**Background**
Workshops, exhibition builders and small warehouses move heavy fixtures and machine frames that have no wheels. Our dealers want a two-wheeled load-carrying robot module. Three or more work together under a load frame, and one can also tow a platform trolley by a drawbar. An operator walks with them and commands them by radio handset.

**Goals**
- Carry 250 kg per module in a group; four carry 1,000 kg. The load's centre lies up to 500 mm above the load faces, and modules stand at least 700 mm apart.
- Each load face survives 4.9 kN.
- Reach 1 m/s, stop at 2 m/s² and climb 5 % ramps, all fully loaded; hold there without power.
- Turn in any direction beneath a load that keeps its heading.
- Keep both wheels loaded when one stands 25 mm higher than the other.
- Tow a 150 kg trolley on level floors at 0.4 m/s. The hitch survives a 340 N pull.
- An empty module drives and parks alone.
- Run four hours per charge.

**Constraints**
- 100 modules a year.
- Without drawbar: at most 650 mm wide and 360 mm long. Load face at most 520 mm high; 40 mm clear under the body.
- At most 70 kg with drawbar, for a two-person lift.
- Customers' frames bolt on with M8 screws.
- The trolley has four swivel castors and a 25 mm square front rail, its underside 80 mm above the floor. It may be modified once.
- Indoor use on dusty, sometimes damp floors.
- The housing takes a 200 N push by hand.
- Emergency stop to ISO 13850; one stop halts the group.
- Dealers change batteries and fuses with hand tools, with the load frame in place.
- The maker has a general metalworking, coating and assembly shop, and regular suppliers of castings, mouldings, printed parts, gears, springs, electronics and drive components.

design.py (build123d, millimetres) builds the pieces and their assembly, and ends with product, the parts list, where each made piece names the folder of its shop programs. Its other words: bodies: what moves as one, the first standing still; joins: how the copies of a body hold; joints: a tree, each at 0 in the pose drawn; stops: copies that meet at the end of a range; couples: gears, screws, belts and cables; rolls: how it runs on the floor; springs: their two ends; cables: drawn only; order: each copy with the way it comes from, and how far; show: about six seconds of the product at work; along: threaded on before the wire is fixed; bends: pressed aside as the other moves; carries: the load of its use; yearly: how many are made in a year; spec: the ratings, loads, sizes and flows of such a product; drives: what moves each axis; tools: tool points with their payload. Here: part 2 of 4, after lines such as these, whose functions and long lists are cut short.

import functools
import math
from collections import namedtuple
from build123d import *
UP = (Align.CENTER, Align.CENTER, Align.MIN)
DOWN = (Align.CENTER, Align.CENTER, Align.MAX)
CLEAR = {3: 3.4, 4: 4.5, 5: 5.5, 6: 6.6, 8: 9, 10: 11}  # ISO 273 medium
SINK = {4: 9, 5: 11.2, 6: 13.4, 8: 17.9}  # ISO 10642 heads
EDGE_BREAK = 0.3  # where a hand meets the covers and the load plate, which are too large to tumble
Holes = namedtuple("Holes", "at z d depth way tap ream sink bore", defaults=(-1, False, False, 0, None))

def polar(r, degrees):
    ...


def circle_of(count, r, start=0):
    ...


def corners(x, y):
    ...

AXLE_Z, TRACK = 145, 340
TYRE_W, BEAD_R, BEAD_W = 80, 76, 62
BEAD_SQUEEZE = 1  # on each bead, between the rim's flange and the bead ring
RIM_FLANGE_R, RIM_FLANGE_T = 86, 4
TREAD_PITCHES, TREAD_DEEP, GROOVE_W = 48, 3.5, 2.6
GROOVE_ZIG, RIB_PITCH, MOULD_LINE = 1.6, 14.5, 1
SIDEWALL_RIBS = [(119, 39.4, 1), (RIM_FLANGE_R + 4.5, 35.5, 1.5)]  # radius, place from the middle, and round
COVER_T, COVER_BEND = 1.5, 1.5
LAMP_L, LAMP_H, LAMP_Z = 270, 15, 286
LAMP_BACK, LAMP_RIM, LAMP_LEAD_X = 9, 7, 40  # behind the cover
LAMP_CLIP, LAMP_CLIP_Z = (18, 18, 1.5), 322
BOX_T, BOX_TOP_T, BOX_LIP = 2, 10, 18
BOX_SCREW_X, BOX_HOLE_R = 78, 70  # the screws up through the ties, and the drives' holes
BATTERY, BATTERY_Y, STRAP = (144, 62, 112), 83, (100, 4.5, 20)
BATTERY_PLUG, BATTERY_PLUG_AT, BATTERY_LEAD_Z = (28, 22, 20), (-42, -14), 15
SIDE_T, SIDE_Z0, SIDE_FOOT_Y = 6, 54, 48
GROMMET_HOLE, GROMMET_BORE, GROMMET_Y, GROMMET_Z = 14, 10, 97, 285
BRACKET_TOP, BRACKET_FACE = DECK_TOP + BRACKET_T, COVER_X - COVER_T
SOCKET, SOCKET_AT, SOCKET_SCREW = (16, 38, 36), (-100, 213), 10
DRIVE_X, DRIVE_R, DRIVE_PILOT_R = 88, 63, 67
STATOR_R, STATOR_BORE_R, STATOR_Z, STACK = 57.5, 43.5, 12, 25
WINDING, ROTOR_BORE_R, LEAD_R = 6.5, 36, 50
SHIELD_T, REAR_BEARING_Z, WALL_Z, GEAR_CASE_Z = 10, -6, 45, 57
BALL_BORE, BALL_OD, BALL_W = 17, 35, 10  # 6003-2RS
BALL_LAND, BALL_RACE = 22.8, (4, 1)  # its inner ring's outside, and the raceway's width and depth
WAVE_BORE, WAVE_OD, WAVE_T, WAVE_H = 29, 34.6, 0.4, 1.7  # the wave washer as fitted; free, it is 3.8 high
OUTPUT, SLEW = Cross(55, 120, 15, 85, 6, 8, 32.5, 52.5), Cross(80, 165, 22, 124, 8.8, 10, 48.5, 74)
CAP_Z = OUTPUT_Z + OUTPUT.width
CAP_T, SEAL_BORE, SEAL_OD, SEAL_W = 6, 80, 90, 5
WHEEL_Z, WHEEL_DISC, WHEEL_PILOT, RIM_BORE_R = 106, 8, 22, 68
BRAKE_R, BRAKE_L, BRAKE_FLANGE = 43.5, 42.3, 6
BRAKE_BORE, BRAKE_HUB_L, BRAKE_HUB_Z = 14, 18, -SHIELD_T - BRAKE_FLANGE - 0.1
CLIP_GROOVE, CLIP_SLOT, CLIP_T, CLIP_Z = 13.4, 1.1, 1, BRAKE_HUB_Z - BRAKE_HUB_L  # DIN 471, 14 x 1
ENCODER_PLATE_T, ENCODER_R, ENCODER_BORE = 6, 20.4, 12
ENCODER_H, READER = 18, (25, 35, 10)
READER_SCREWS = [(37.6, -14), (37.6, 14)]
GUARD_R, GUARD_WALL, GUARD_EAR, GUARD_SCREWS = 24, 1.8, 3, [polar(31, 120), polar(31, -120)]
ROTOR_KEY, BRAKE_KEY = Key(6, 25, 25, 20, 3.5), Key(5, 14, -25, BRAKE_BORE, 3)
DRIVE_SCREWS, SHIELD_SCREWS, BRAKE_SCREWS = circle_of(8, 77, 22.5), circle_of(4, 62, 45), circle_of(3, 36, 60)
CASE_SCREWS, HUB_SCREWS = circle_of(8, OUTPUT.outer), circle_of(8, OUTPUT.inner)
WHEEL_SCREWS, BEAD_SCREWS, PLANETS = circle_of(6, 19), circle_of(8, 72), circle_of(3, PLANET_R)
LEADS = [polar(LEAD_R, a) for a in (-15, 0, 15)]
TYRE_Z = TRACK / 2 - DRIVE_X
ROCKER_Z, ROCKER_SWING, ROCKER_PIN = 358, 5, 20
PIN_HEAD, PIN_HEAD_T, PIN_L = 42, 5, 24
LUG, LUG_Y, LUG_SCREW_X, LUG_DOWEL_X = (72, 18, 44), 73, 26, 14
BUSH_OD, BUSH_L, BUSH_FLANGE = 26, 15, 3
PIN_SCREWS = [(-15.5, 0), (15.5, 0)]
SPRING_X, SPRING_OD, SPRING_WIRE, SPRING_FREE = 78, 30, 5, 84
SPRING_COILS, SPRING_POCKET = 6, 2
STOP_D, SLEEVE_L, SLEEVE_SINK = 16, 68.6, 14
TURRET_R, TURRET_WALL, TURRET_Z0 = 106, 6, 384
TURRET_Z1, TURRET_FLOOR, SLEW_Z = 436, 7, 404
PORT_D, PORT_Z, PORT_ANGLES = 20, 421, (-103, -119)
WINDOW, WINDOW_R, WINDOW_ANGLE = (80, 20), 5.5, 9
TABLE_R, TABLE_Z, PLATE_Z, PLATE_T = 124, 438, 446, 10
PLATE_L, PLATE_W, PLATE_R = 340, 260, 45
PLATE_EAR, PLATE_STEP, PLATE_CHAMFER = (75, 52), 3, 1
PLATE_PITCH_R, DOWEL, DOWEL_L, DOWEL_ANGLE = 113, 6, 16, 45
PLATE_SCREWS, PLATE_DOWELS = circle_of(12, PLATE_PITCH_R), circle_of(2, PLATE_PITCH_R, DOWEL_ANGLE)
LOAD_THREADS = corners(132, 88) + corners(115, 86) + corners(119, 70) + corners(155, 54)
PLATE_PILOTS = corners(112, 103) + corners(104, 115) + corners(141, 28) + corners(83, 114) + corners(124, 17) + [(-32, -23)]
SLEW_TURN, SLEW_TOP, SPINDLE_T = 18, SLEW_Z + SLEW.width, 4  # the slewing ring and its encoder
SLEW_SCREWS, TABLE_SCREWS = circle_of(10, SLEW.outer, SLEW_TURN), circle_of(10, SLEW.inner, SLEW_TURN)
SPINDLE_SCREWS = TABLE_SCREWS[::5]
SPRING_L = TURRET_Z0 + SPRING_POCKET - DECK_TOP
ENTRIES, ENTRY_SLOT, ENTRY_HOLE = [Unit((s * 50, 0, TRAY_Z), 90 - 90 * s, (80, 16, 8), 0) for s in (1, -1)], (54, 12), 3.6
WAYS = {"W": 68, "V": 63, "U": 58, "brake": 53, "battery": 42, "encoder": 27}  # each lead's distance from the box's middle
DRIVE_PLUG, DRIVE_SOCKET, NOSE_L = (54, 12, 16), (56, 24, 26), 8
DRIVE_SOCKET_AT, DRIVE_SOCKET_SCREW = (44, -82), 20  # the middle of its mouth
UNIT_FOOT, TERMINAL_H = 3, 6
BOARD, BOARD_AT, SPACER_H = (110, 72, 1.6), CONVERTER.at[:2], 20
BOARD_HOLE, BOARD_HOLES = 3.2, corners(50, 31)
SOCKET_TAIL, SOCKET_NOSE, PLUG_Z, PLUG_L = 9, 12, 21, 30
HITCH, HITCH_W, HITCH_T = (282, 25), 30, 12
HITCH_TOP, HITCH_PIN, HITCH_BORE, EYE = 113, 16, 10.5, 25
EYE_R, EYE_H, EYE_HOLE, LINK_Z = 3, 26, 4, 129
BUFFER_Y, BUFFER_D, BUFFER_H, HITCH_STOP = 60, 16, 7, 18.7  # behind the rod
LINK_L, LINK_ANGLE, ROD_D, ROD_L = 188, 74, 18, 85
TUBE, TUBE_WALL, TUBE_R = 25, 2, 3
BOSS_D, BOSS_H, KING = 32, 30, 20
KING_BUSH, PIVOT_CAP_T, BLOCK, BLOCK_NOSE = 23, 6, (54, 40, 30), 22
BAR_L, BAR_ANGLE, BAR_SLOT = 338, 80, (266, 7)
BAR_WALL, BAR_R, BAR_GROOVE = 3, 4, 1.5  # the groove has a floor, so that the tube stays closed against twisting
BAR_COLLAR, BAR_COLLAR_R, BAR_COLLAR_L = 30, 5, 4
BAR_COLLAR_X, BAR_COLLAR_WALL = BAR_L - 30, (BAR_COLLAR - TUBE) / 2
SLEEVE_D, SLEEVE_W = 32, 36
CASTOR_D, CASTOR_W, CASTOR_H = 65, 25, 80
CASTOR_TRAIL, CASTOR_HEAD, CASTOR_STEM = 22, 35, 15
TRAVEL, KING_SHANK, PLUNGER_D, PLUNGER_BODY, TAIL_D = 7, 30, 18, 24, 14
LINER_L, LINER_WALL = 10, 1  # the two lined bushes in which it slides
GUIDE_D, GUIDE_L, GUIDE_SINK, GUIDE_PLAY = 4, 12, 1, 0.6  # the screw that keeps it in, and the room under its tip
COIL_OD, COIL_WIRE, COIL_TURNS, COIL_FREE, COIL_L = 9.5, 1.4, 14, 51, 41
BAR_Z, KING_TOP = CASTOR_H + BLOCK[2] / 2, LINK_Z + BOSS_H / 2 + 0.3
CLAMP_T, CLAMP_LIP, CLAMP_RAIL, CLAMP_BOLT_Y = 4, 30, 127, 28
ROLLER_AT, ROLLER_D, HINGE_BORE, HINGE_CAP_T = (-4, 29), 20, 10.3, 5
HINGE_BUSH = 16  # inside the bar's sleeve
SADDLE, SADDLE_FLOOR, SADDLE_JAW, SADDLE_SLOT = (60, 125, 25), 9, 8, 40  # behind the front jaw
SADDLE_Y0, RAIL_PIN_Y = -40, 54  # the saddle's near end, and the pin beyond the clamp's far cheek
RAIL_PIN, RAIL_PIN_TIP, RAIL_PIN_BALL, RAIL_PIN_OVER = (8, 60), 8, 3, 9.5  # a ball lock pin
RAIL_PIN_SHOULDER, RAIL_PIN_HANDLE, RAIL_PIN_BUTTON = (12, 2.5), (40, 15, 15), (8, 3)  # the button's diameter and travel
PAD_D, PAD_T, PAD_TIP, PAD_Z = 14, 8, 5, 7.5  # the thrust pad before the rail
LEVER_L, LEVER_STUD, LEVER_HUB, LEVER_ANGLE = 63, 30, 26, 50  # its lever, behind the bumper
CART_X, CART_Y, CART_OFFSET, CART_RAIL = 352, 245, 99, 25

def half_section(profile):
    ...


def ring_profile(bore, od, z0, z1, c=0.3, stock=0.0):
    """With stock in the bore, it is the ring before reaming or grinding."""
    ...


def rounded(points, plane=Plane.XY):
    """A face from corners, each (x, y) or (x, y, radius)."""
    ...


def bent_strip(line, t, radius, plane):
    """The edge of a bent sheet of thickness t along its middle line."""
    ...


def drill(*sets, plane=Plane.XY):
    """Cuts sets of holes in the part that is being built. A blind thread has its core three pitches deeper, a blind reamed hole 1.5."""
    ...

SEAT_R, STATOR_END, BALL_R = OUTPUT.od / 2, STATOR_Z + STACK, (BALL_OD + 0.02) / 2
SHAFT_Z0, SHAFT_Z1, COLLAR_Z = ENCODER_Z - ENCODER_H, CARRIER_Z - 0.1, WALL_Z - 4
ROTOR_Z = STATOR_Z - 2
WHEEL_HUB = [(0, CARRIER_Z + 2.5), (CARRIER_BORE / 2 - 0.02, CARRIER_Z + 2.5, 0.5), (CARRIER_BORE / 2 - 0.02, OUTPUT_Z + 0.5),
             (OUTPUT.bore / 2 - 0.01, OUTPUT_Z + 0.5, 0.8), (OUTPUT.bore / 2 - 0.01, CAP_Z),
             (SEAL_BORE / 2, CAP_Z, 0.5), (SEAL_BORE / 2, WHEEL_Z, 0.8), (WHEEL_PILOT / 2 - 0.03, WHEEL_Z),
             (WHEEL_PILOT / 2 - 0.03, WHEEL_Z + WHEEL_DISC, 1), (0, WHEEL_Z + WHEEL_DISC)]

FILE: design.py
WHEEL_HUB_HOLES = [Holes(WHEEL_SCREWS, WHEEL_Z, 8, 14, tap="blind"), Holes(HUB_SCREWS, WHEEL_Z, CLEAR[5], WHEEL_Z - CAP_Z, sink=SINK[5])]


def make_wheel_hub():
    with BuildPart() as hub:
        revolve(half_section(WHEEL_HUB), Axis.Z)
        drill(*WHEEL_HUB_HOLES)
    return hub.part


SEAL_CAP = [(SEAL_OD / 2, CAP_Z, 0.5), (SEAT_R + 0.02, CAP_Z), (SEAT_R + 0.02, CAP_Z - 3, 0.5), (DRIVE_R, CAP_Z - 3, 0.3),
            (DRIVE_R, CAP_Z + CAP_T, 1), (SEAL_OD / 2, CAP_Z + CAP_T, 0.5)]
SEAL_CAP_HOLES = [Holes(CASE_SCREWS, CAP_Z + CAP_T, CLEAR[5], CAP_T, sink=SINK[5])]


def make_seal_cap():
    with BuildPart() as cap:
        revolve(half_section(SEAL_CAP), Axis.Z)
        drill(*SEAL_CAP_HOLES)
    return cap.part


ENCODER_PLATE_HOLES = [Holes(READER_SCREWS + GUARD_SCREWS, ENCODER_PLATE_T, 3, ENCODER_PLATE_T, tap=True),
                       Holes(BRAKE_SCREWS, ENCODER_PLATE_T, CLEAR[4], ENCODER_PLATE_T)]


def make_encoder_plate():
    with BuildPart() as plate:
        Cylinder(BRAKE_R + 2, ENCODER_PLATE_T, align=UP)
        drill(Holes([(0, 0)], ENCODER_PLATE_T, 2 * ENCODER_R + 3, ENCODER_PLATE_T), *ENCODER_PLATE_HOLES)
    return plate.part


def make_encoder_guard():
    """A cup over the encoder's ring and the shaft's end, open only to the reader: it keeps the box's leads off them."""
    inner, deep = GUARD_R - GUARD_WALL, ENCODER_H + 1
    with BuildPart() as guard:
        with BuildSketch():
            for x, y in GUARD_SCREWS:
                SlotCenterPoint((x / 2, y / 2), (x, y), 9)
        extrude(amount=-GUARD_EAR)
        revolve(half_section([(0, 0), (GUARD_R, 0), (GUARD_R, -deep - GUARD_WALL, 1.5), (0, -deep - GUARD_WALL)]), Axis.Z)
        Box(2 * GUARD_R, READER[1] - 7, READER[2] + 0.5, align=(Align.MIN, Align.CENTER, Align.MAX), mode=Mode.SUBTRACT)
        drill(Holes([(0, 0)], 0, 2 * inner, deep), Holes(GUARD_SCREWS, 0, CLEAR[3], GUARD_EAR))
    return guard.part


RIM_Z0, RIM_Z1 = TYRE_Z - BEAD_W / 2, TYRE_Z + BEAD_W / 2
RIM = [(RIM_BORE_R, RIM_Z0, 0.5), (BEAD_R, RIM_Z0, 0.8), (BEAD_R, RIM_Z1), (RIM_FLANGE_R, RIM_Z1, 1), (RIM_FLANGE_R, RIM_Z1 + RIM_FLANGE_T, 1),
       (BEAD_R + 2, RIM_Z1 + RIM_FLANGE_T),
       (BEAD_R - 4, WHEEL_Z + WHEEL_DISC), (WHEEL_PILOT / 2, WHEEL_Z + WHEEL_DISC, 0.5), (WHEEL_PILOT / 2, WHEEL_Z, 0.5), (RIM_BORE_R, WHEEL_Z)]
RIM_HOLES = [Holes(WHEEL_SCREWS, WHEEL_Z + WHEEL_DISC, CLEAR[8], WHEEL_DISC), Holes(BEAD_SCREWS, RIM_Z0, 4, 10, 1, "blind")]
RIM_WINDOWS = Holes(circle_of(6, 50, 30), WHEEL_Z + WHEEL_DISC, 32, WHEEL_DISC)


def make_rim():
    with BuildPart() as rim:
        revolve(half_section(RIM), Axis.Z)
        drill(*RIM_HOLES, RIM_WINDOWS)
    return rim.part


def make_bead_ring():
    with BuildPart() as ring:
        Cylinder(RIM_FLANGE_R, RIM_FLANGE_T, align=UP)
        drill(Holes([(0, 0)], RIM_FLANGE_T, 2 * RIM_BORE_R - 4, RIM_FLANGE_T), Holes(BEAD_SCREWS, RIM_FLANGE_T, CLEAR[4], RIM_FLANGE_T))
    return ring.part


# ---------------------------------------------------------------- rocker, turret and load plate
FLOOR_Z, REGISTER_Z = TURRET_Z0 + TURRET_FLOOR, SLEW_Z + 4
TURRET = [(ENCODER_R + 1.6, TURRET_Z0, 0.3), (TURRET_R, TURRET_Z0, 1), (TURRET_R, TURRET_Z1, 0.8), (TURRET_R - TURRET_WALL, TURRET_Z1, 0.8),
          (TURRET_R - TURRET_WALL, REGISTER_Z), (SLEW.od / 2 + 0.05, REGISTER_Z, 0.8),
          (SLEW.od / 2 + 0.05, SLEW_Z), (SLEW.pitch / 2 + 5, SLEW_Z, 0.5), (SLEW.pitch / 2 + 5, FLOOR_Z), (ENCODER_R + 1.6, FLOOR_Z, 0.3)]
LUG_SCREWS, LUG_DOWELS = corners(LUG_SCREW_X, LUG_Y), corners(LUG_DOWEL_X, LUG_Y)
TURRET_HOLES = [Holes(SLEW_SCREWS, SLEW_Z, 5, 11, tap="blind"), Holes(LUG_SCREWS, TURRET_Z0, 8, 13, 1, "blind"),
                Holes(READER_SCREWS, TURRET_Z0, 3, TURRET_FLOOR, 1, True), Holes(LUG_DOWELS, TURRET_Z0, DOWEL - 0.02, DOWEL_L / 2, 1, ream="blind")]
SPRING_POCKETS = Holes([(SPRING_X, 0), (-SPRING_X, 0)], TURRET_Z0, SPRING_OD + 1, SPRING_POCKET, 1)


def make_turret():
    with BuildPart() as turret:
        revolve(half_section(TURRET), Axis.Z)
        drill(*TURRET_HOLES, SPRING_POCKETS)
        with Locations(*[Rot(0, 0, a) * Location((TURRET_R, 0, PORT_Z), (0, 90, 0)) for a in PORT_ANGLES]):
            Cylinder(PORT_D / 2, 2 * TURRET_WALL, align=DOWN, mode=Mode.SUBTRACT)
        with BuildSketch(Plane(Rot(0, 0, WINDOW_ANGLE) * Plane.YZ.offset(TURRET_R).location)):
            with Locations((0, PORT_Z)):
                RectangleRounded(*WINDOW, WINDOW_R)
        extrude(amount=-3 * TURRET_WALL, mode=Mode.SUBTRACT)
    return turret.part


LUG_TOP = TURRET_Z0 - ROCKER_Z
LUG_HOLES = [Holes([(-LUG_SCREW_X, 0), (LUG_SCREW_X, 0)], LUG_TOP, CLEAR[8], LUG[2]),
             Holes([(-LUG_DOWEL_X, 0), (LUG_DOWEL_X, 0)], LUG_TOP, DOWEL + 0.03, DOWEL_L / 2 + 1, ream="blind")]


def make_rocker_lug():
    """Two dowels set it in line with the other lug."""
    with BuildPart() as lug:
        with Locations((0, 0, LUG_TOP)):
            Box(*LUG, align=DOWN)
        Cylinder(BUSH_OD / 2, LUG[1], rotation=(90, 0, 0), mode=Mode.SUBTRACT)
        chamfer(lug.edges().filter_by(GeomType.CIRCLE).sort_by(Axis.Y)[-1], 0.5)
        drill(*LUG_HOLES)
    return lug.part


PIN_D = ROCKER_PIN - 0.04
PIN_HOLES = [Holes(PIN_SCREWS, PIN_HEAD_T, CLEAR[4], PIN_HEAD_T)]


def pin_profile(stock=0.0):
    return [(0, -PIN_L), (PIN_D / 2 + stock, -PIN_L, 1 + stock), (PIN_D / 2 + stock, 0), (PIN_HEAD / 2, 0, 0.3), (PIN_HEAD / 2, PIN_HEAD_T, 0.5),
            (0, PIN_HEAD_T)]


def make_rocker_pin():
    with BuildPart() as pin:
        revolve(half_section(pin_profile()), Axis.Z)
        drill(*PIN_HOLES)
    return pin.part


STOP_SLEEVE = [(CLEAR[6] / 2, 0), (STOP_D / 2, 0, 0.5), (STOP_D / 2, SLEEVE_L, 0.5), (CLEAR[6] / 2, SLEEVE_L)]
SLEEVE_BORE = Holes([(0, 0)], SLEEVE_L, 11, SLEEVE_SINK)


def make_stop_sleeve():
    """Guides the spring, and is the rocker's stop: its bolt's head lies sunk."""
    with BuildPart() as sleeve:
        revolve(half_section(STOP_SLEEVE), Axis.Z)
        drill(SLEEVE_BORE)
    return sleeve.part


def coil_spring(od, wire, length):
    with BuildPart() as spring:
        Cylinder(od / 2, length, align=UP)
        Cylinder(od / 2 - wire, length, align=UP, mode=Mode.SUBTRACT)
    return spring.part


def make_rocker_spring():
    return coil_spring(SPRING_OD, SPRING_WIRE, SPRING_L)


SPINDLE = [(0, TURRET_Z0 - ENCODER_H), (ENCODER_BORE / 2 - 0.01, TURRET_Z0 - ENCODER_H, 0.5), (ENCODER_BORE / 2 - 0.01, TURRET_Z0),
           (10, TURRET_Z0, 0.3), (10, SLEW_Z - SPINDLE_T), (SLEW.inner + 7, SLEW_Z - SPINDLE_T, 0.3),
           (SLEW.inner + 7, SLEW_Z, 0.3), (SLEW.bore / 2 - 0.02, SLEW_Z), (SLEW.bore / 2 - 0.02, SLEW_Z + 5, 0.8), (0, SLEW_Z + 5)]
SPINDLE_HOLES = [Holes(SPINDLE_SCREWS, SLEW_Z - SPINDLE_T, CLEAR[5], SPINDLE_T, 1)]


def make_encoder_spindle():
    with BuildPart() as spindle:
        revolve(half_section(SPINDLE), Axis.Z)
        drill(*SPINDLE_HOLES)
    return spindle.part


TABLE = [(30, SLEW_TOP - 4, 0.5), (SLEW.bore / 2 - 0.02, SLEW_TOP - 4, 0.8), (SLEW.bore / 2 - 0.02, SLEW_TOP), (SLEW.inner + 8.5, SLEW_TOP, 0.5),
         (SLEW.inner + 8.5, TABLE_Z - 8), (SLEW.inner + 24, TABLE_Z),
         (TABLE_R, TABLE_Z, 0.8), (TABLE_R, PLATE_Z, 0.5), (30, PLATE_Z, 0.5)]
TABLE_SINK = 5.5
TABLE_HOLES = [Holes(TABLE_SCREWS, PLATE_Z, CLEAR[5], PLATE_Z - SLEW_TOP, bore=(10, TABLE_SINK)),
               Holes(PLATE_SCREWS, PLATE_Z, 6, PLATE_Z - TABLE_Z, tap=True),
               Holes(PLATE_DOWELS, PLATE_Z, DOWEL - 0.02, PLATE_Z - TABLE_Z, ream=True)]


def make_turntable():
    with BuildPart() as table:
        revolve(half_section(TABLE), Axis.Z)
        drill(*TABLE_HOLES)
    return table.part


PLATE_HOLES = [Holes(PLATE_SCREWS, PLATE_T, CLEAR[6], PLATE_T, sink=SINK[6]), Holes(PLATE_DOWELS[:1], PLATE_T, DOWEL + 0.05, PLATE_T),
               Holes(LOAD_THREADS, PLATE_T, 8, PLATE_T, tap=True), Holes(PLATE_PILOTS, PLATE_T, 4.2, PLATE_T)]
TOP_MOUTHS, LOWER_MOUTHS = ([Holes(h.at, z, h.d, EDGE_BREAK, way, sink=h.d + 2 * EDGE_BREAK) for h in PLATE_HOLES[2:]]
                            for z, way in ((PLATE_T, -1), (0, 1)))


def plate_outline():
    x, y, ear_x, ear_y = PLATE_L / 2, PLATE_W / 2, PLATE_L / 2 - PLATE_EAR[0], PLATE_W / 2 - PLATE_EAR[1]
    quarter = [(x - PLATE_STEP, ear_y - 9, 10), (x, ear_y, 10), (x, y, PLATE_R), (ear_x, y, 10), (ear_x - 9, y - PLATE_STEP, 10)]
    half = [(u, -v, r) for u, v, r in quarter[::-1]] + quarter
    return rounded(half + [(-u, -v, r) for u, v, r in half])


def dowel_slot():
    """The second dowel only clocks the plate."""
    with BuildSketch() as slot:
        with Locations(PLATE_DOWELS[1]):
            SlotCenterToCenter(2, DOWEL + 0.05, rotation=DOWEL_ANGLE)
    return slot.sketch


def make_load_plate():
    with BuildPart() as plate:
        extrude(plate_outline(), PLATE_T, dir=(0, 0, 1))
        chamfer(plate.edges().group_by(Axis.Z)[-1], PLATE_CHAMFER)
        chamfer(plate.edges().group_by(Axis.Z)[0], EDGE_BREAK)
        drill(*PLATE_HOLES, *TOP_MOUTHS, *LOWER_MOUTHS)
        extrude(dowel_slot(), PLATE_T, mode=Mode.SUBTRACT)
    return plate.part


def make_controller_board():
    with BuildPart() as board:
        Box(*BOARD, align=UP)
        drill(Holes(BOARD_HOLES, BOARD[2], BOARD_HOLE, BOARD[2]))
    return board.part


# ---------------------------------------------------------------- drawbar; link and bar each run along their own x
# Lug, pin, eye and rod each bear 200 N m before they yield; a pull of 340 N tilts the body with 44 N m
HITCH_HOLE = Holes([(0, 0)], HITCH_T, HITCH_BORE, HITCH_T)


def make_hitch_lug():
    root = BRACKET_FACE - HITCH[0]
    with BuildPart() as lug:
        extrude(rounded([(root, -HITCH_W / 2), (HITCH_W / 2, -HITCH_W / 2, 14), (HITCH_W / 2, HITCH_W / 2, 14), (root, HITCH_W / 2)]), HITCH_T,
                dir=(0, 0, 1))
        drill(HITCH_HOLE)
    return lug.part


EYE_BORE, PIN_COLLAR, PIN_TOP = HITCH_PIN + 2, LINK_Z - EYE_H / 2 - 0.05, LINK_Z + EYE_H / 2 + 0.4
HITCH_PROFILE = [(HITCH_BORE / 2, HITCH_TOP, 0.3), (12, HITCH_TOP, 0.3), (12, PIN_COLLAR, 0.3), (HITCH_PIN / 2 - 0.015, PIN_COLLAR),
                 (HITCH_PIN / 2 - 0.015, PIN_TOP, 0.5), (HITCH_BORE / 2, PIN_TOP, 0.3)]


def make_hitch_pin():
    # Hollow, and bolted down on its collar
    with BuildPart() as pin:
        revolve(half_section(HITCH_PROFILE), Axis.Z)
    return pin.part


EYE_SIDE_HOLE = Holes([(0, 0)], EYE / 2, EYE_HOLE, (EYE - EYE_BORE) / 2 + 1)  # in the plane XZ


def make_hitch_eye():
    with BuildPart() as eye:
        with BuildSketch():
            RectangleRounded(EYE, EYE, EYE_R)
            Circle(EYE_BORE / 2, mode=Mode.SUBTRACT)
        extrude(amount=EYE_H / 2, both=True)
        drill(EYE_SIDE_HOLE, plane=Plane.XZ)
    return eye.part


TUBE_START = ROD_L + 4
HITCH_ROD = [(0, EYE / 2), (ROD_D / 2, EYE / 2, 1), (ROD_D / 2, ROD_L), (TUBE / 2 - 0.5, ROD_L, 1), (TUBE / 2 - 0.5, TUBE_START),
             (TUBE / 2 - TUBE_WALL - 0.2, TUBE_START), (TUBE / 2 - TUBE_WALL - 0.2, TUBE_START + 15, 1), (0, TUBE_START + 15)]


def make_hitch_rod():
    with BuildPart() as rod:
        revolve(half_section(HITCH_ROD), Axis.Z)
    return rod.part


def square_tube(start, size=TUBE, wall=TUBE_WALL, r=TUBE_R):
    with BuildSketch(Plane.YZ.offset(start)) as section:
        RectangleRounded(size, size, r)
        RectangleRounded(size - 2 * wall, size - 2 * wall, r - wall, mode=Mode.SUBTRACT)
    return section.sketch


COPE = 10  # each tube ends this far before the middle of the round that it is coped to


def make_link_tube():
    with BuildPart() as tube:
        extrude(square_tube(TUBE_START), LINK_L - COPE - TUBE_START)
        with Locations((LINK_L, 0, 0)):
            Cylinder(BOSS_D / 2, TUBE, mode=Mode.SUBTRACT)
    return tube.part


def boss_profile(stock=0.0):
    return ring_profile(KING_BUSH, BOSS_D, -BOSS_H / 2, BOSS_H / 2, 0.5, stock)


def make_pivot_boss():
    with BuildPart() as boss:
        revolve(half_section(boss_profile()), Axis.Z)
    return boss.part


KING_Z0, BLOCK_TOP, COLLAR_TOP = CASTOR_H + TRAVEL + 0.5, CASTOR_H + BLOCK[2], LINK_Z - BOSS_H / 2 - 0.05
KING_PIN = [(0, KING_Z0), (KING_SHANK / 2 - 0.02, KING_Z0, 0.8), (KING_SHANK / 2 - 0.02, BLOCK_TOP), (BOSS_D / 2 + 1, BLOCK_TOP, 0.3),
            (BOSS_D / 2 + 1, COLLAR_TOP, 0.5), (KING / 2 - 0.03, COLLAR_TOP), (KING / 2 - 0.03, KING_TOP, 0.8), (0, KING_TOP)]
COIL_Z = CASTOR_H + CASTOR_STEM
PLUNGER_L = COIL_Z + COIL_L - KING_Z0
LINER_SPAN, GUIDE_Z = PLUNGER_L - TRAVEL - 1, KING_Z0 + LINER_L + GUIDE_D / 2 + 0.5
KING_THREAD = Holes([(0, 0)], KING_TOP, 8, KING_TOP - COIL_Z - COIL_L, tap=True)
KING_BORES = [Holes([(0, 0)], KING_Z0, TAIL_D + 0.5, PLUNGER_L, 1), Holes([(0, 0)], KING_Z0, TAIL_D + 2 * LINER_WALL, LINER_SPAN, 1, ream="blind"),
              Holes([(0, 0)], KING_Z0, PLUNGER_D + 0.5, PLUNGER_BODY, 1),
              Holes([(0, 0)], KING_Z0, PLUNGER_D + 2 * LINER_WALL, LINER_L, 1, ream="blind")]
KING_SEAT = Holes([(0, BAR_Z)], -KING_SHANK / 2, 9, 1, 1)  # for the set screw, in the plane YZ
GUIDE_THREAD = Holes([(0, GUIDE_Z)], -KING_SHANK / 2, GUIDE_D, (KING_SHANK - PLUNGER_D) / 2, 1, True)  # in the plane XZ


def make_king_pin():
    with BuildPart() as pin:
        revolve(half_section(KING_PIN), Axis.Z)
        drill(KING_THREAD, *KING_BORES)
        drill(KING_SEAT, plane=Plane.YZ)
        drill(GUIDE_THREAD, plane=Plane.XZ)
    return pin.part


PLUNGER_SEATS = [(PLUNGER_D - 0.03, 0, PLUNGER_BODY), (TAIL_D - 0.03, PLUNGER_BODY, PLUNGER_L)]  # diameter, from and to
PLUNGER_THREAD = Holes([(0, 0)], 0, 10, CASTOR_STEM - 1, 1, True)  # it ends below the stem's tip, clear of the spring
PLUNGER_POCKET = Holes([(0, 0)], PLUNGER_L, 10, PLUNGER_L - PLUNGER_THREAD.depth)
GUIDE_SEAT = BLOCK[1] / 2 - GUIDE_SINK
GUIDE_SLOT, GUIDE_SLOT_R = (TRAVEL + GUIDE_D + 2, GUIDE_D + 1), GUIDE_SEAT - GUIDE_L - GUIDE_PLAY
GUIDE_SLOT_Z = GUIDE_Z - CASTOR_H + (GUIDE_D - GUIDE_SLOT[0]) / 2


def plunger_profile(stock=0.0):
    """With stock on body and tail, it is the plunger before grinding."""
    body, tail = (d / 2 + stock for d, a, b in PLUNGER_SEATS)
    return [(0, 0), (body, 0, 0.3 + stock), (body, PLUNGER_BODY, 0.5 + stock), (tail, PLUNGER_BODY), (tail, PLUNGER_L, 0.5 + stock), (0, PLUNGER_L)]


def make_castor_plunger():
    """Body and tail slide in two lined bushes, 40 over both, so that a floor's edge does not cock it. The castor is screwed into it,
    and the spring stands on the castor's stem. The guide screw seats on its head, and its tip runs free in the slot."""
    with BuildPart() as plunger:
        revolve(half_section(plunger_profile()), Axis.Z)
        drill(PLUNGER_THREAD, PLUNGER_POCKET)
        with BuildSketch(Plane.XZ.offset(-GUIDE_SLOT_R)):
            with Locations((0, GUIDE_SLOT_Z)):
                SlotOverall(*GUIDE_SLOT, rotation=90)
        extrude(amount=-PLUNGER_D / 2, mode=Mode.SUBTRACT)
    return plunger.part


def make_castor_spring():
    return coil_spring(COIL_OD, COIL_WIRE, COIL_L)


PIVOT_CAP = [(CLEAR[8] / 2, 0), (BOSS_D / 2 + 1, 0, 0.3), (BOSS_D / 2 + 1, PIVOT_CAP_T, 1.5), (SINK[8] / 2, PIVOT_CAP_T),
             (CLEAR[8] / 2, PIVOT_CAP_T - (SINK[8] - CLEAR[8]) / 2)]


def make_pivot_cap():
    with BuildPart() as cap:
        revolve(half_section(PIVOT_CAP), Axis.Z)
    return cap.part


BLOCK_TAIL = BLOCK[0] - BLOCK_NOSE
BLOCK_BORE, BLOCK_RECESS = Holes([(0, 0)], BLOCK[2] / 2, KING_SHANK, BLOCK[2]), Holes([(0, 0)], -BLOCK[2] / 2, CASTOR_HEAD + 1, TRAVEL, 1)
BLOCK_JIG_HOLE = Holes([(23, -8)], BLOCK[2] / 2, 4, 6)
BLOCK_THREAD = Holes([(0, 0)], -BLOCK_NOSE, 8, BLOCK_NOSE - KING_SHANK / 2 + 1, 1, True)  # in the plane YZ
GUIDE_HOLE = Holes([(0, GUIDE_Z - BAR_Z)], -BLOCK[1] / 2, CLEAR[GUIDE_D], (BLOCK[1] - KING_SHANK) / 2 + 1, 1, bore=(8, GUIDE_SINK))  # in XZ


def make_castor_block():
    with BuildPart() as block:
        with Locations((-BLOCK_NOSE, 0, 0)):
            Box(*BLOCK, align=(Align.MIN, Align.CENTER, Align.CENTER))
        drill(BLOCK_BORE, BLOCK_RECESS, BLOCK_JIG_HOLE)
        drill(BLOCK_THREAD, plane=Plane.YZ)
        drill(GUIDE_HOLE, plane=Plane.XZ)
    return block.part


def make_bar_tube():
    with BuildPart() as tube:
        extrude(square_tube(BLOCK_TAIL, TUBE, BAR_WALL, BAR_R), BAR_L - COPE - BLOCK_TAIL)
        with Locations((BAR_L, 0, 0)):
            Cylinder(SLEEVE_D / 2, TUBE, rotation=(90, 0, 0), mode=Mode.SUBTRACT)
        with BuildSketch(Plane.XY.offset(TUBE / 2)):
            with Locations((BAR_L / 2, 0)):
                SlotOverall(*BAR_SLOT)
        extrude(amount=-BAR_GROOVE, mode=Mode.SUBTRACT)
    return tube.part


def make_bar_collar():
    with BuildPart() as collar:
        extrude(square_tube(BAR_COLLAR_X, BAR_COLLAR, BAR_COLLAR_WALL, BAR_COLLAR_R), BAR_COLLAR_L)
    return collar.part


BAR_SLEEVE = ring_profile(HINGE_BUSH + 0.3, SLEEVE_D, 0.3 - SLEEVE_W / 2, SLEEVE_W / 2 - 0.3, 0.5)
HINGE_PROFILE = ring_profile(HINGE_BORE, HINGE_BUSH, -SLEEVE_W / 2, SLEEVE_W / 2)

def make_hinge_bush():
    """The bolt clamps it between the cheeks, and the bar's sleeve turns on it."""
    with BuildPart() as bush:
        revolve(half_section(HINGE_PROFILE), Axis.Z)
    return bush.part


def make_bar_sleeve():
    with BuildPart() as sleeve:
        revolve(half_section(BAR_SLEEVE), Axis.Z)
    return sleeve.part


CLAMP_TOP, CHEEK_Y = CASTOR_H - SADDLE_FLOOR - BAR_Z, SLEEVE_W / 2 + CLAMP_T
CLAMP_BOLTS = [(CLAMP_RAIL, -CLAMP_BOLT_Y), (CLAMP_RAIL, CLAMP_BOLT_Y)]
SADDLE_X0 = CART_RAIL / 2 + SADDLE_JAW - SADDLE[0]


def make_cart_clamp():
    """Two cheeks from the hinge, its origin, to the saddle's jaw; a lip under the bar; and a foot under the saddle."""
    y, z, heel, toe, edge = CHEEK_Y - CLAMP_T / 2, CLAMP_TOP - CLAMP_T / 2, 24, CLAMP_RAIL + SADDLE_X0, CLAMP_TOP + CLAMP_T + 3
    rx, rz = ROLLER_AT
    cheek = [(heel - 4, edge), (heel - 8, edge - 4, 4), (-19, edge - 4, 16), (-19, rz + 13, 13), (rx + 14, rz + 13, 13),
             (heel + 8, edge + 16, 15), (toe, edge + 16), (toe, edge)]
    inner, wide = CHEEK_Y - 2 * CLAMP_T - 2, CLAMP_BOLT_Y + 14
    foot = [(-CLAMP_LIP, inner, 3), (toe + 8, inner), (toe + 8, wide, 6), (CLAMP_RAIL + 14, wide, 6)]
    with BuildPart() as clamp:
        extrude(bent_strip([(-y, edge + 1), (-y, z), (y, z), (y, edge + 1)], CLAMP_T, CLAMP_T, Plane.YZ.offset(heel)), toe - heel, dir=(1, 0, 0))
        for s in (-1, 1):
            extrude(rounded(cheek, Plane.XZ.offset(s * CHEEK_Y)), CLAMP_T, dir=(0, s, 0))
        extrude(rounded([(p[0], -p[1], *p[2:]) for p in foot] + foot[::-1], Plane.XY.offset(CLAMP_TOP)), CLAMP_T, dir=(0, 0, -1))
        with BuildSketch(Plane.XZ):
            Circle(HINGE_BORE / 2)
            with Locations(ROLLER_AT):
                Circle(CLEAR[8] / 2)
        extrude(amount=CHEEK_Y, both=True, mode=Mode.SUBTRACT)
        drill(Holes(CLAMP_BOLTS, CLAMP_TOP, CLEAR[8], CLAMP_T))
    return clamp.part


SADDLE_THREADS = Holes([(0, -CLAMP_BOLT_Y), (0, CLAMP_BOLT_Y)], 0, 8, SADDLE_FLOOR, tap=True)
JAW_THREAD = Holes([(0, PAD_Z)], SADDLE_X0, 8, SADDLE[0] - SADDLE_JAW - SADDLE_SLOT, 1, True)  # in the plane YZ

RAIL_PIN_HOLE = Holes([(RAIL_PIN_Y, PAD_Z)], SADDLE_X0, RAIL_PIN[0] + 0.1, SADDLE[0], 1, bore=(13, 0.5))  # in the plane YZ


def make_rail_saddle():
    """Hanging from the hinge, it passes under the trolley's rail and is lifted onto it. A ball lock pin through both jaws and the rail
    locks it there, whatever the lever does; the lever takes up the play, and presses the rail against the rear jaw."""
    with BuildPart() as saddle:
        with Locations((SADDLE_X0, SADDLE_Y0, -SADDLE_FLOOR)):
            Box(*SADDLE, align=Align.MIN)
        with Locations((CART_RAIL / 2, SADDLE_Y0, 0)):
            Box(SADDLE_SLOT, *SADDLE[1:], align=(Align.MAX, Align.MIN, Align.MIN), mode=Mode.SUBTRACT)
        drill(SADDLE_THREADS)
        drill(JAW_THREAD, RAIL_PIN_HOLE, plane=Plane.YZ)
    return saddle.part


HINGE_CAP = [(5.25, 0), (SLEEVE_D / 2, 0, 0.3), (SLEEVE_D / 2, HINGE_CAP_T, 2), (5.25, HINGE_CAP_T)]


def make_hinge_cap():
    with BuildPart() as cap:
        revolve(half_section(HINGE_CAP), Axis.Z)
    return cap.part


# ---------------------------------------------------------------- bought units
def make_tyre():
    """Foam-filled 3.00-6, with four zigzag grooves, a mould line, notched shoulders and two ribs on each sidewall."""
    r, w, b, half = AXLE_Z, TYRE_W / 2, BEAD_W / 2 + BEAD_SQUEEZE, 180 / TREAD_PITCHES
    with BuildPart() as pitch:
        with BuildSketch(Plane.XZ):
            with BuildLine():
                Polyline((RIM_FLANGE_R + 0.5, -b), (BEAD_R - 0.3, -b), (BEAD_R - 0.3, b), (RIM_FLANGE_R + 0.5, b))
                ThreePointArc((r - 5, -w + 12), (r, 0), (r - 5, w - 12))
                for s in (-1, 1):
                    ThreePointArc((r - 5, s * (w - 12)), (r - 10, s * (w - 5.5)), (r - 19, s * (w - 1.6)))
                    ThreePointArc((r - 19, s * (w - 1.6)), (r - 35, s * w), (RIM_FLANGE_R + 4, s * (b + 4)))
                    Line((RIM_FLANGE_R + 4, s * (b + 4)), (RIM_FLANGE_R + 0.5, s * b))
            make_face()
            for radius, z, size in SIDEWALL_RIBS:
                with Locations((radius, -z), (radius, z)):
                    Circle(size)
            with Locations((r, 0)):
                Circle(MOULD_LINE / 2, mode=Mode.SUBTRACT)
        revolve(axis=Axis.Z, revolution_arc=2 * half)
        groove = Face.make_rect(2 * TREAD_DEEP, GROOVE_W, Plane.XZ)
        for z in ((k - 1.5) * RIB_PITCH for k in range(4)):
            loft([Rot(0, 0, k * half) * Pos(r - abs(z) / 8, 0, z + GROOVE_ZIG * (-1) ** k) * groove for k in range(3)], ruled=True,
                 mode=Mode.SUBTRACT)
        with Locations(*[Rot(0, 0, (1 + s / 2) * half) * Location((r - 7.5, 0, s * (w - 6.5)), (0, -48 * s, 0)) for s in (-1, 1)]):
            Box(2 * TREAD_DEEP + 1, 3.2, 30, mode=Mode.SUBTRACT)
    return pitch.solid().fuse(*[Rot(0, 0, 2 * k * half) * pitch.solid() for k in range(1, TREAD_PITCHES)], glue=True)


def make_ring(bore, od, z0, z1, c=0.3):
    with BuildPart() as ring:
        revolve(half_section(ring_profile(bore, od, z0, z1, c)), Axis.Z)
    return ring.part


def raceway(r):
    wide, deep = BALL_RACE
    return [(r, 0, 0.3), (r, (BALL_W - wide) / 2), (r - deep, (BALL_W - wide) / 2 + deep), (r - deep, (BALL_W + wide) / 2 - deep),
            (r, (BALL_W + wide) / 2), (r, BALL_W, 0.3)]


def make_ball_outer():
    with BuildPart() as ring:  # with its seals, and the balls as one ridge
        revolve(half_section([*raceway(BALL_LAND / 2 + 0.05), (BALL_OD / 2, BALL_W, 0.3), (BALL_OD / 2, 0, 0.3)]), Axis.Z)
    return ring.part


def make_ball_inner():
    with BuildPart() as ring:
        revolve(half_section([*raceway(BALL_LAND / 2), (BALL_BORE / 2, BALL_W, 0.3), (BALL_BORE / 2, 0, 0.3)]), Axis.Z)
    return ring.part


def make_cross_outer(b):
    p, h, c = b.pitch / 2 + 0.25, b.roller * 0.7, b.width / 2
    with BuildPart() as ring:
        revolve(half_section([(p, 0), (b.od / 2, 0, 0.7), (b.od / 2, b.width, 0.7), (p, b.width), (p, c + h), (p + h, c), (p, c - h)]), Axis.Z)
        drill(Holes(circle_of(b.count, b.outer), b.width, CLEAR[5], b.width, bore=(9.5, 5.4)))
    return ring.part


def make_cross_inner(b):
    p, h, c = b.pitch / 2, b.roller * 0.7, b.width / 2
    with BuildPart() as ring:  # the rollers as one ridge
        revolve(half_section([(b.bore / 2, 0, 0.7), (p - 0.25, 0), (p - 0.25, c - h), (p, c - h), (p + h, c), (p, c + h), (p - 0.25, c + h),
                              (p - 0.25, b.width), (b.bore / 2, b.width, 0.7)]), Axis.Z)
        drill(Holes(circle_of(b.count, b.inner), b.width, 5, b.width))
    return ring.part


def make_stator():
    with BuildPart() as stack:
        revolve(half_section(ring_profile(2 * STATOR_BORE_R, 2 * STATOR_R, STATOR_Z, STATOR_END)), Axis.Z)
        with PolarLocations(STATOR_BORE_R, 24):
            Box(2.4, 1.2, STATOR_END, align=UP, mode=Mode.SUBTRACT)
    return stack.part


def make_windings():
    with BuildPart() as windings:
        for z in (STATOR_Z - WINDING, STATOR_END):
            revolve(half_section(ring_profile(2 * STATOR_BORE_R + 2.6, 2 * STATOR_R - 5.6, z, z + WINDING, 1.5)), Axis.Z)
        with Locations(*[(x, y, STATOR_Z - WINDING) for x, y in LEADS]):
            Cylinder(1.3, STATOR_Z - WINDING + SHIELD_T, align=DOWN)
    return windings.part


def make_rotor():
    with BuildPart() as rotor:
        revolve(half_section(ring_profile(2 * ROTOR_BORE_R, 2 * STATOR_BORE_R - 1.2, ROTOR_Z, STATOR_END + 2)), Axis.Z)
        with PolarLocations(STATOR_BORE_R - 0.6, 28):
            Box(7, 0.5, COLLAR_Z, align=UP, mode=Mode.SUBTRACT)
    return rotor.part


BRAKE_DISC_Z, BRAKE_LEAD_Z = -SHIELD_T - BRAKE_FLANGE, -35


def make_brake_body():
    """Friction flange, three sleeves, armature and coil body; the screws clamp it through the sleeves, clear of the disc."""
    with BuildPart() as body:
        revolve(half_section(ring_profile(25, 2 * BRAKE_R, BRAKE_DISC_Z, -SHIELD_T)), Axis.Z)
        revolve(half_section(ring_profile(25, 2 * BRAKE_R, -SHIELD_T - BRAKE_L, BRAKE_DISC_Z - 6.2, 0.8)), Axis.Z)
        with Locations(*[(x, y, BRAKE_DISC_Z) for x, y in BRAKE_SCREWS]):
            Cylinder(4, 7, align=DOWN)
        with Locations(Location((BRAKE_R - 1, 0, BRAKE_LEAD_Z), (0, 90, 0))):
            Cylinder(2.5, 5, align=UP)
        drill(Holes(BRAKE_SCREWS, -SHIELD_T, 4.3, BRAKE_L))
    return body.part


def make_brake_disc():
    z = BRAKE_HUB_Z
    with BuildPart() as disc:
        revolve(half_section([(BRAKE_BORE / 2, z), (31, z), (31, z - 6), (12, z - 6), (12, z - BRAKE_HUB_L), (BRAKE_BORE / 2, z - BRAKE_HUB_L)]),
                Axis.Z)
        Box(BRAKE_BORE / 2 + 2.3, BRAKE_KEY.width, BRAKE_L, align=(Align.MIN, Align.CENTER, Align.MAX), mode=Mode.SUBTRACT)
    return disc.part


def make_circlip():
    r, back, lug, gap = CLIP_GROOVE / 2, 2.1, 3.5, 3.3
    with BuildPart() as clip:
        with BuildSketch():
            with Locations((0, 0.2 * back)):
                Circle(r + 0.8 * back)
            with Locations((0, -0.6 * r)):
                Rectangle(3 * gap, r + lug, align=(Align.CENTER, Align.MAX))
            Circle(r + lug, mode=Mode.INTERSECT)
            Circle(r, mode=Mode.SUBTRACT)
            Rectangle(gap, 2 * r + lug, align=(Align.CENTER, Align.MAX), mode=Mode.SUBTRACT)
        extrude(amount=CLIP_T)
        drill(Holes([(-gap, -r - 1.1), (gap, -r - 1.1)], CLIP_T, 1.7, CLIP_T))
    return clip.part


def make_wave_washer():
    rise = (WAVE_H - WAVE_T) / 2
    rims = [Edge.make_spline([(*polar(d / 2, a), rise + polar(rise, 3 * a)[0]) for a in range(0, 360, 10)], periodic=True)
            for d in (WAVE_BORE, WAVE_OD)]
    with BuildPart() as washer:
        extrude(Face.make_surface_from_curves(*rims), WAVE_T, dir=(0, 0, 1))
    return washer.part


ENCODER_HUB_R, ENCODER_SET_Z, READER_END = 13.5, -14, ENCODER_R + 0.2 + READER[0] + 4
SET_TURNS = (180, 90)
SET_PLACES = [Rot(0, 0, a) * Location((0, 0, ENCODER_SET_Z), (0, 90, 0)) for a in SET_TURNS]


def make_encoder_ring():
    with BuildPart() as ring:
        Cylinder(ENCODER_R, READER[2], align=DOWN)
        Cylinder(ENCODER_HUB_R, ENCODER_H, align=DOWN)
        Cylinder(ENCODER_BORE / 2, ENCODER_H, align=DOWN, mode=Mode.SUBTRACT)
        with Locations(*SET_PLACES):
            Cylinder(2, ENCODER_HUB_R, align=UP, mode=Mode.SUBTRACT)
    return ring.part


def make_encoder_reader():
    with BuildPart() as reader:
        with Locations((ENCODER_R + 0.2, 0, 0)):
            Box(*READER, align=(Align.MIN, Align.CENTER, Align.MAX))
        fillet(reader.edges().filter_by(Axis.Z), 1.5)
        with Locations(Location((READER_END, 0, -READER[2] / 2), (0, 90, 0))):
            Cylinder(3.4, 4, align=DOWN)
        for wide, deep in ((CLEAR[3], READER[2]), (5.8, 3)):  # slots, by which the air gap is set
            with BuildSketch(Plane.XY.offset(-READER[2])):
                with Locations(*READER_SCREWS):
                    SlotCenterToCenter(2, wide)
            extrude(amount=deep, mode=Mode.SUBTRACT)
    return reader.part


def make_key(key):
    with BuildPart() as part:
        with BuildSketch(Plane.YZ.offset(key.shaft / 2 - key.deep)):
            with Locations((0, key.z)):
                SlotOverall(key.length, key.width, rotation=90)
        extrude(amount=key.width)
    return part.part


def make_flanged_bush():
    with BuildPart() as bush:
        revolve(half_section([(ROCKER_PIN / 2, -BUSH_L, 0.6), (BUSH_OD / 2, -BUSH_L, 0.6), (BUSH_OD / 2, -BUSH_FLANGE), (16, -BUSH_FLANGE), (16, 0),
                              (ROCKER_PIN / 2, 0, 0.6)]), Axis.Z)
    return bush.part


def make_battery():
    """Its contacts lie at the bottom of a keyed socket, out of a finger's reach."""
    mouth = Pos(*BATTERY_PLUG_AT, BATTERY[2]) * FLIP * plug_nose(BATTERY_PLUG, 0.1)
    with BuildPart() as battery:
        Box(*BATTERY, align=UP)
        fillet(battery.edges().filter_by(Axis.Y), 6)
        with Locations((0, -BATTERY[1] / 2, BATTERY[2] / 2)):  # the pull strap
            Box(*STRAP, align=(Align.CENTER, Align.MAX, Align.CENTER))
            Box(STRAP[0] - 24, STRAP[1] - 1.2, STRAP[2], align=(Align.CENTER, Align.MAX, Align.CENTER), mode=Mode.SUBTRACT)
        add(mouth, mode=Mode.SUBTRACT)
    return battery.part


def make_unit(unit):
    """An encased unit on a foot with two screw holes, and rows of terminals on its top; one without them has leads."""
    length, width, height = unit.size
    with BuildPart() as case:
        Box(length, width, UNIT_FOOT, align=UP)
        Box(length - 20, width, height, align=UP)
        chamfer(case.edges().group_by(Axis.Z)[-1], 1)
        for k in range(unit.ways):
            with Locations((*terminal_at(unit, k), height)):
                Box(6, 6, TERMINAL_H, align=UP)
        drill(Holes([(-length / 2 + 5, 0), (length / 2 - 5, 0)], UNIT_FOOT, CLEAR[4], UNIT_FOOT))
    return case.part


def terminal_at(unit, k):
    rows = (unit.ways + 1) // 2
    return (k // rows - 0.5) * (unit.size[0] - 32), (k % rows - (rows - 1) / 2) * 11


def plug_nose(size, play):
    """What a plug pushes into its socket: a shroud with one corner cut off as its key, and a latch's barb on each side."""
    x, y = size[0] / 2 - 2 + play, size[1] / 2 - 1.5 + play
    with BuildPart() as nose:
        extrude(rounded([(-x, -y), (x, -y), (x, y - 3), (x - 3, y), (-x, y)]), NOSE_L + play, dir=(0, 0, 1))
        extrude(rounded([(-y - 0.5, NOSE_L - 3), (y + 0.5, NOSE_L - 3), (y, NOSE_L - 1), (-y, NOSE_L - 1)], Plane.YZ), 4 + play, both=True)
    return nose.part


def make_plug(size):
    nose = plug_nose(size, 0)
    with BuildPart() as plug:
        Box(*size, align=DOWN)
        fillet(plug.edges().filter_by(Axis.Z), 1)
        add(nose)
    return plug.part


DRIVE_SOCKET_THREADS = Holes([(s * DRIVE_SOCKET_SCREW, DRIVE_SOCKET[2] / 2) for s in (-1, 1)], DRIVE_SOCKET[1] / 2, 4, 12)  # in the plane XZ


def make_drive_socket():
    """Hangs under the box's top, and faces the box's mouth."""
    mouth = plug_nose(DRIVE_PLUG, 0.1)
    with BuildPart() as socket:
        Box(*DRIVE_SOCKET, align=UP)
        fillet(socket.edges().filter_by(Axis.Z), 1)
        add(mouth, mode=Mode.SUBTRACT)
        drill(DRIVE_SOCKET_THREADS, plane=Plane.XZ)
    return socket.part


def make_cable_entry():
    # Closes its slot in the box's top. Its membranes close round the leads, and are left undrawn
    case, high = make_unit(ENTRIES[0]), ENTRIES[0].size[2]
    with BuildPart() as entry:
        with BuildSketch():
            RectangleRounded(*ENTRY_SLOT, 1)
        extrude(amount=-BOX_TOP_T / 2)
        add(case)
        drill(Holes([(x - ENTRIES[0].at[0], 0) for x in WAYS.values()], high, ENTRY_HOLE, high + BOX_TOP_T))
    return entry.part


def make_deck_socket():
    with BuildPart() as socket:
        extrude(hex_socket(19, 0), 3)
        Cylinder(6, SOCKET_NOSE, align=UP)
        Cylinder(8, SOCKET_TAIL, align=DOWN)
    return socket.part


def make_deck_plug():
    with BuildPart() as plug:
        revolve(half_section([(0, 4), (7.5, 4, 0.5), (7.5, 14, 0.5), (6, 14), (6, PLUG_Z + 6, 2), (0, PLUG_Z + 6)]), Axis.Z)
        with Locations(Location((0, 0, PLUG_Z), (0, 90, 0))):
            Cone(5.5, 4, PLUG_L, align=UP)
        drill(Holes([(0, 0)], 0, 12, SOCKET_NOSE, 1))
    return plug.part


SOCKET_FACE = Plane((-SOCKET[1] / 2, 0, SOCKET[0] / 2), (0, 1, 0), (1, 0, 0))
BAYONET_D, BAYONET_NECK, BAYONET_LUGS = 5, 2, (10, 5.5, 1.5)  # the quarter-turn stem that keeps the key and the cap in


def make_bayonet():
    with BuildPart() as stem:
        Cylinder(BAYONET_D / 2, BAYONET_NECK, align=UP)
        with Locations((0, 0, BAYONET_NECK)):
            Box(*BAYONET_LUGS, align=UP)
    return SOCKET_FACE.location * stem.part


def make_socket():
    """The stem's lugs come in through a slot, and turn in a round chamber behind it."""
    long, wide, thick = BAYONET_LUGS
    with BuildPart() as socket:
        Box(SOCKET[1], SOCKET[2], SOCKET[0], align=UP)
        fillet(socket.edges().filter_by(Axis.Z), 3)
        drill(Holes([(-SOCKET_SCREW, 0), (SOCKET_SCREW, 0)], SOCKET[0], CLEAR[4], SOCKET[0], bore=(8, 5)))
        with BuildSketch(SOCKET_FACE):
            Rectangle(wide + 0.2, long + 0.2)
        extrude(amount=BAYONET_NECK, mode=Mode.SUBTRACT)
        with BuildSketch(SOCKET_FACE.offset(BAYONET_NECK)):
            Circle(math.hypot(long, wide) / 2 + 0.1)
        extrude(amount=thick + 0.1, mode=Mode.SUBTRACT)
    return socket.part


def make_socket_key():
    bayonet = make_bayonet()
    with BuildPart() as key:
        with Locations(SOCKET_FACE.origin):
            Box(5, SOCKET[2] - 8, SOCKET[0] - 8, align=(Align.MAX, Align.CENTER, Align.CENTER))
        fillet(key.edges().group_by(Axis.X)[0], 1.5)
        add(bayonet)
    return key.part


def make_light_bar():
    with BuildPart() as bar:
        Box(LAMP_L + 2 * LAMP_RIM, LAMP_H + 2 * LAMP_RIM, LAMP_BACK, align=DOWN)
        with BuildSketch():
            RectangleRounded(LAMP_L, LAMP_H, 0.8)
        extrude(amount=COVER_T + 1)
    return bar.part


def make_lamp_clip():
    """Stuck inside the front cover, it holds the lamp's lead near the middle."""
    with BuildPart() as clip:
        Box(*LAMP_CLIP, align=DOWN)
        Box(LAMP_CLIP[0] / 2, LAMP_CLIP[1] / 2, LAMP_BACK - 1, align=DOWN)
        with Locations((0, 0, -LAMP_BACK / 2)):
            Cylinder(1.8, LAMP_CLIP[1], rotation=(90, 0, 0), mode=Mode.SUBTRACT)
            Box(2.4, LAMP_CLIP[1], LAMP_BACK, align=DOWN, mode=Mode.SUBTRACT)
    return clip.part


def make_panel_body(collar, high, thread, deep):
    """What a button or puck shows in front of the panel, and its threaded neck."""
    with BuildPart() as body:
        Cylinder(collar / 2, high, align=UP)
        fillet(body.edges().group_by(Axis.Z)[-1], 2)
        Cylinder(thread / 2, deep, align=DOWN)
    return body.part


def make_stop_head():
    with BuildPart() as head:
        with Locations((0, 0, 20)):
            Cylinder(20, 19, align=UP)
            fillet(head.edges().group_by(Axis.Z)[-1], 9)
            Cylinder(9, 9, align=DOWN)
    return head.part


def make_contact_block():
    with BuildPart() as block:
        with Locations((0, 0, -13)):
            Box(29.5, 29.5, 6, align=DOWN)
            Box(20, 38, 34, align=DOWN)
    return block.part


def make_drive_grommet():
    """Snaps into the box's side, and is squeezed by a fifth round the motor housing's pilot."""
    r, bore = BOX_HOLE_R, DRIVE_PILOT_R - 0.75
    with BuildPart() as grommet:
        revolve(half_section([(bore, -1.5, 0.8), (r - 0.3, -1.5), (r + 0.8, -0.5), (r + 0.8, 0), (r, 0), (r, BOX_T), (r + 2.5, BOX_T),
                              (r + 2.5, BOX_T + 1.5, 0.6), (bore, BOX_T + 1.5, 0.8)]), Axis.Z)
    return grommet.part


def make_side_grommet():
    # Its membrane closes round the leads, and is left undrawn
    r, bore = GROMMET_HOLE / 2, GROMMET_BORE / 2
    with BuildPart() as grommet:
        revolve(half_section([(bore, -2, 0.5), (r + 0.8, -2, 0.8), (r + 0.8, 0), (r, 0), (r, SIDE_T), (r + 2, SIDE_T), (r + 2, SIDE_T + 2, 0.8),
                              (bore, SIDE_T + 2, 0.5)]), Axis.Z)
    return grommet.part


def make_hitch_buffer():
    """Screwed through the cover into the bracket, it takes the rod before the link can touch the sheet."""
    with BuildPart() as buffer:
        Cylinder(BUFFER_D / 2, BUFFER_H, align=UP)
        fillet(buffer.edges().group_by(Axis.Z)[-1], 1)
        Cylinder(2.5, 8, align=DOWN)
    return buffer.part


def thrust_point(play):
    """The point of the lever's stud, from its end, with the neck in which the pad's ring snaps."""
    return [(0, 0), (3 + play, 0, 0.5), (3 + play, 3), (2.6 + play, 3), (2.6 + play, PAD_TIP + 0.5), (0, PAD_TIP + 0.5)]


def make_rail_lever():
    """Its origin is the stud's end. The handle lifts off its teeth to swing back, and is drawn in one with the stud."""
    seat, top = LEVER_STUD, LEVER_STUD + LEVER_HUB
    with BuildPart() as lever:
        for x, z, wide, high in ((0, top - 8, 5.7, 4.6), (0.4 * LEVER_L, top, 5, 3.7), (LEVER_L, top + 9, 5.5, 3.5)):
            with BuildSketch(Plane((x, 0, z), (0, 1, 0), (1, 0, 0))):
                Ellipse(wide, high)
        loft()
        fillet(lever.edges().group_by(Axis.X)[-1], 1.8)
        revolve(half_section([*thrust_point(0)[:-1], (4, PAD_TIP + 0.5, 0.5), (4, seat), (6.5, seat), (6.5, seat + 6), (9.25, seat + 6),
                              (8.2, top, 1.5), (0, top)]), Axis.Z)
    return lever.part


def make_rail_pad():
    with BuildPart() as pad:
        revolve(half_section([(0, PAD_TIP - PAD_T), (PAD_D / 2, PAD_TIP - PAD_T, 0.5), (PAD_D / 2, PAD_TIP, 2), (0, PAD_TIP)]), Axis.Z)
        revolve(half_section(thrust_point(0.05)), Axis.Z, mode=Mode.SUBTRACT)
    return pad.part


RAIL_PIN_TOP = RAIL_PIN_SHOULDER[1] + RAIL_PIN_HANDLE[2]


def make_rail_pin():
    d, grip = RAIL_PIN
    with BuildPart() as pin:
        Cylinder(d / 2, grip + RAIL_PIN_TIP, align=DOWN)
        chamfer(pin.edges().sort_by(Axis.Z)[0], 0.15 * d)
        Cylinder(RAIL_PIN_SHOULDER[0] / 2, RAIL_PIN_SHOULDER[1], align=UP)
        Cylinder(d / 2, RAIL_PIN_SHOULDER[1] + RAIL_PIN_HANDLE[2] / 2, align=UP)
        with Locations(*[(s * (RAIL_PIN_OVER - RAIL_PIN_BALL) / 2, 0, -grip - RAIL_PIN_BALL / 2) for s in (1, -1)]):
            Sphere(RAIL_PIN_BALL / 2)
    return pin.part


def make_rail_pin_handle():
    long, wide, high = RAIL_PIN_HANDLE
    with BuildPart() as handle:
        with BuildSketch(Plane.XY.offset(RAIL_PIN_SHOULDER[1])):
            RectangleRounded(long, wide, wide / 2 - 0.01)
        extrude(amount=high)
        fillet(handle.faces().sort_by(Axis.Z)[-1].edges() + handle.faces().sort_by(Axis.Z)[0].edges(), 1.5)
        drill(Holes([(0, 0)], RAIL_PIN_TOP, RAIL_PIN[0], high, bore=(RAIL_PIN_BUTTON[0] + 0.3, RAIL_PIN_BUTTON[1] + 2.2)))
    return handle.part


def make_rail_pin_button():
    with BuildPart() as button:
        with Locations((0, 0, RAIL_PIN_TOP - 2)):
            Cylinder(RAIL_PIN_BUTTON[0] / 2, RAIL_PIN_BUTTON[1] + 3, align=UP)
        fillet(button.edges().sort_by(Axis.Z)[-1], 0.6)
    return button.part


def make_gland():
    with BuildPart() as gland:
        revolve(half_section([(0, -8), (6, -8), (6, 5.5), (8.4, 5.5), (8.4, 16), (8, 18), (6, 22), (0, 22)]), Axis.Z)
        extrude(hex_socket(15, 0), 3.5)
        drill(Holes([(0, 0)], 22, 6.6, 30))
    return gland.part


def make_spacer():
    with BuildPart() as spacer:
        with BuildSketch():
            RegularPolygon(2.75, 6, major_radius=False)
        extrude(amount=SPACER_H)
        Cylinder(1.5, 5, align=DOWN)
        drill(Holes([(0, 0)], SPACER_H, 3, 6))
    return spacer.part


CASTOR_AXLE = (CASTOR_TRAIL, 0, CASTOR_D / 2 - CASTOR_H)


def make_castor_stem():
    with BuildPart() as stem:
        Cylinder(CASTOR_HEAD / 2, 4, align=DOWN)
        chamfer(stem.edges().group_by(Axis.Z)[-1], 1)
        Cylinder(5, CASTOR_STEM, align=UP)
        revolve(half_section([(0, -4), (6, -4), (6, -10.2), (9, -10.2), (9, -12), (0, -12)]), Axis.Z)
    return stem.part


def make_castor_fork():
    x, _, z = CASTOR_AXLE
    leg = [(-CASTOR_HEAD / 2 + 6, -9), (-CASTOR_HEAD / 2 + 6, -20, 4), (x - 18, -24, 12), (x - 4, z - 11, 7), (x + 9, z - 7, 7), (x + 7, -9)]
    with BuildPart() as fork:
        with Locations((0, 0, -4.1)):
            Cylinder(CASTOR_HEAD / 2, 6, align=DOWN)
        with Locations((x / 2 + 3.5, 0, -7.6)):
            Box(x + 7, CASTOR_W + 9, 2.5, align=DOWN)
        for s in (-1, 1):
            extrude(rounded(leg, Plane.XZ.offset(s * (CASTOR_W / 2 + 2))), 2.5, dir=(0, -s, 0))
        with Locations(Location(CASTOR_AXLE, (90, 0, 0))):
            Cylinder(4, CASTOR_W + 18)
        with BuildSketch(*[Plane.XZ.offset(s * (CASTOR_W / 2 + 4.5)) for s in (-1, 1)]):
            with Locations((x, z)):
                RegularPolygon(6, 6)
        extrude(amount=2.4, both=True)
        Cylinder(6.1, 24, mode=Mode.SUBTRACT)
    return fork.part


def make_castor_wheel():
    r, w = CASTOR_D / 2, CASTOR_W / 2
    half = [(4.1, w + 1.8), (9, w + 1.8), (9, w - 3), (r - 11, w - 3), (r - 10, w), (r, w, 7)]
    with BuildPart() as wheel:
        revolve(rounded(half + [(p[0], -p[1], *p[2:]) for p in half[::-1]], Plane.XZ), Axis.Z)
    return wheel.part
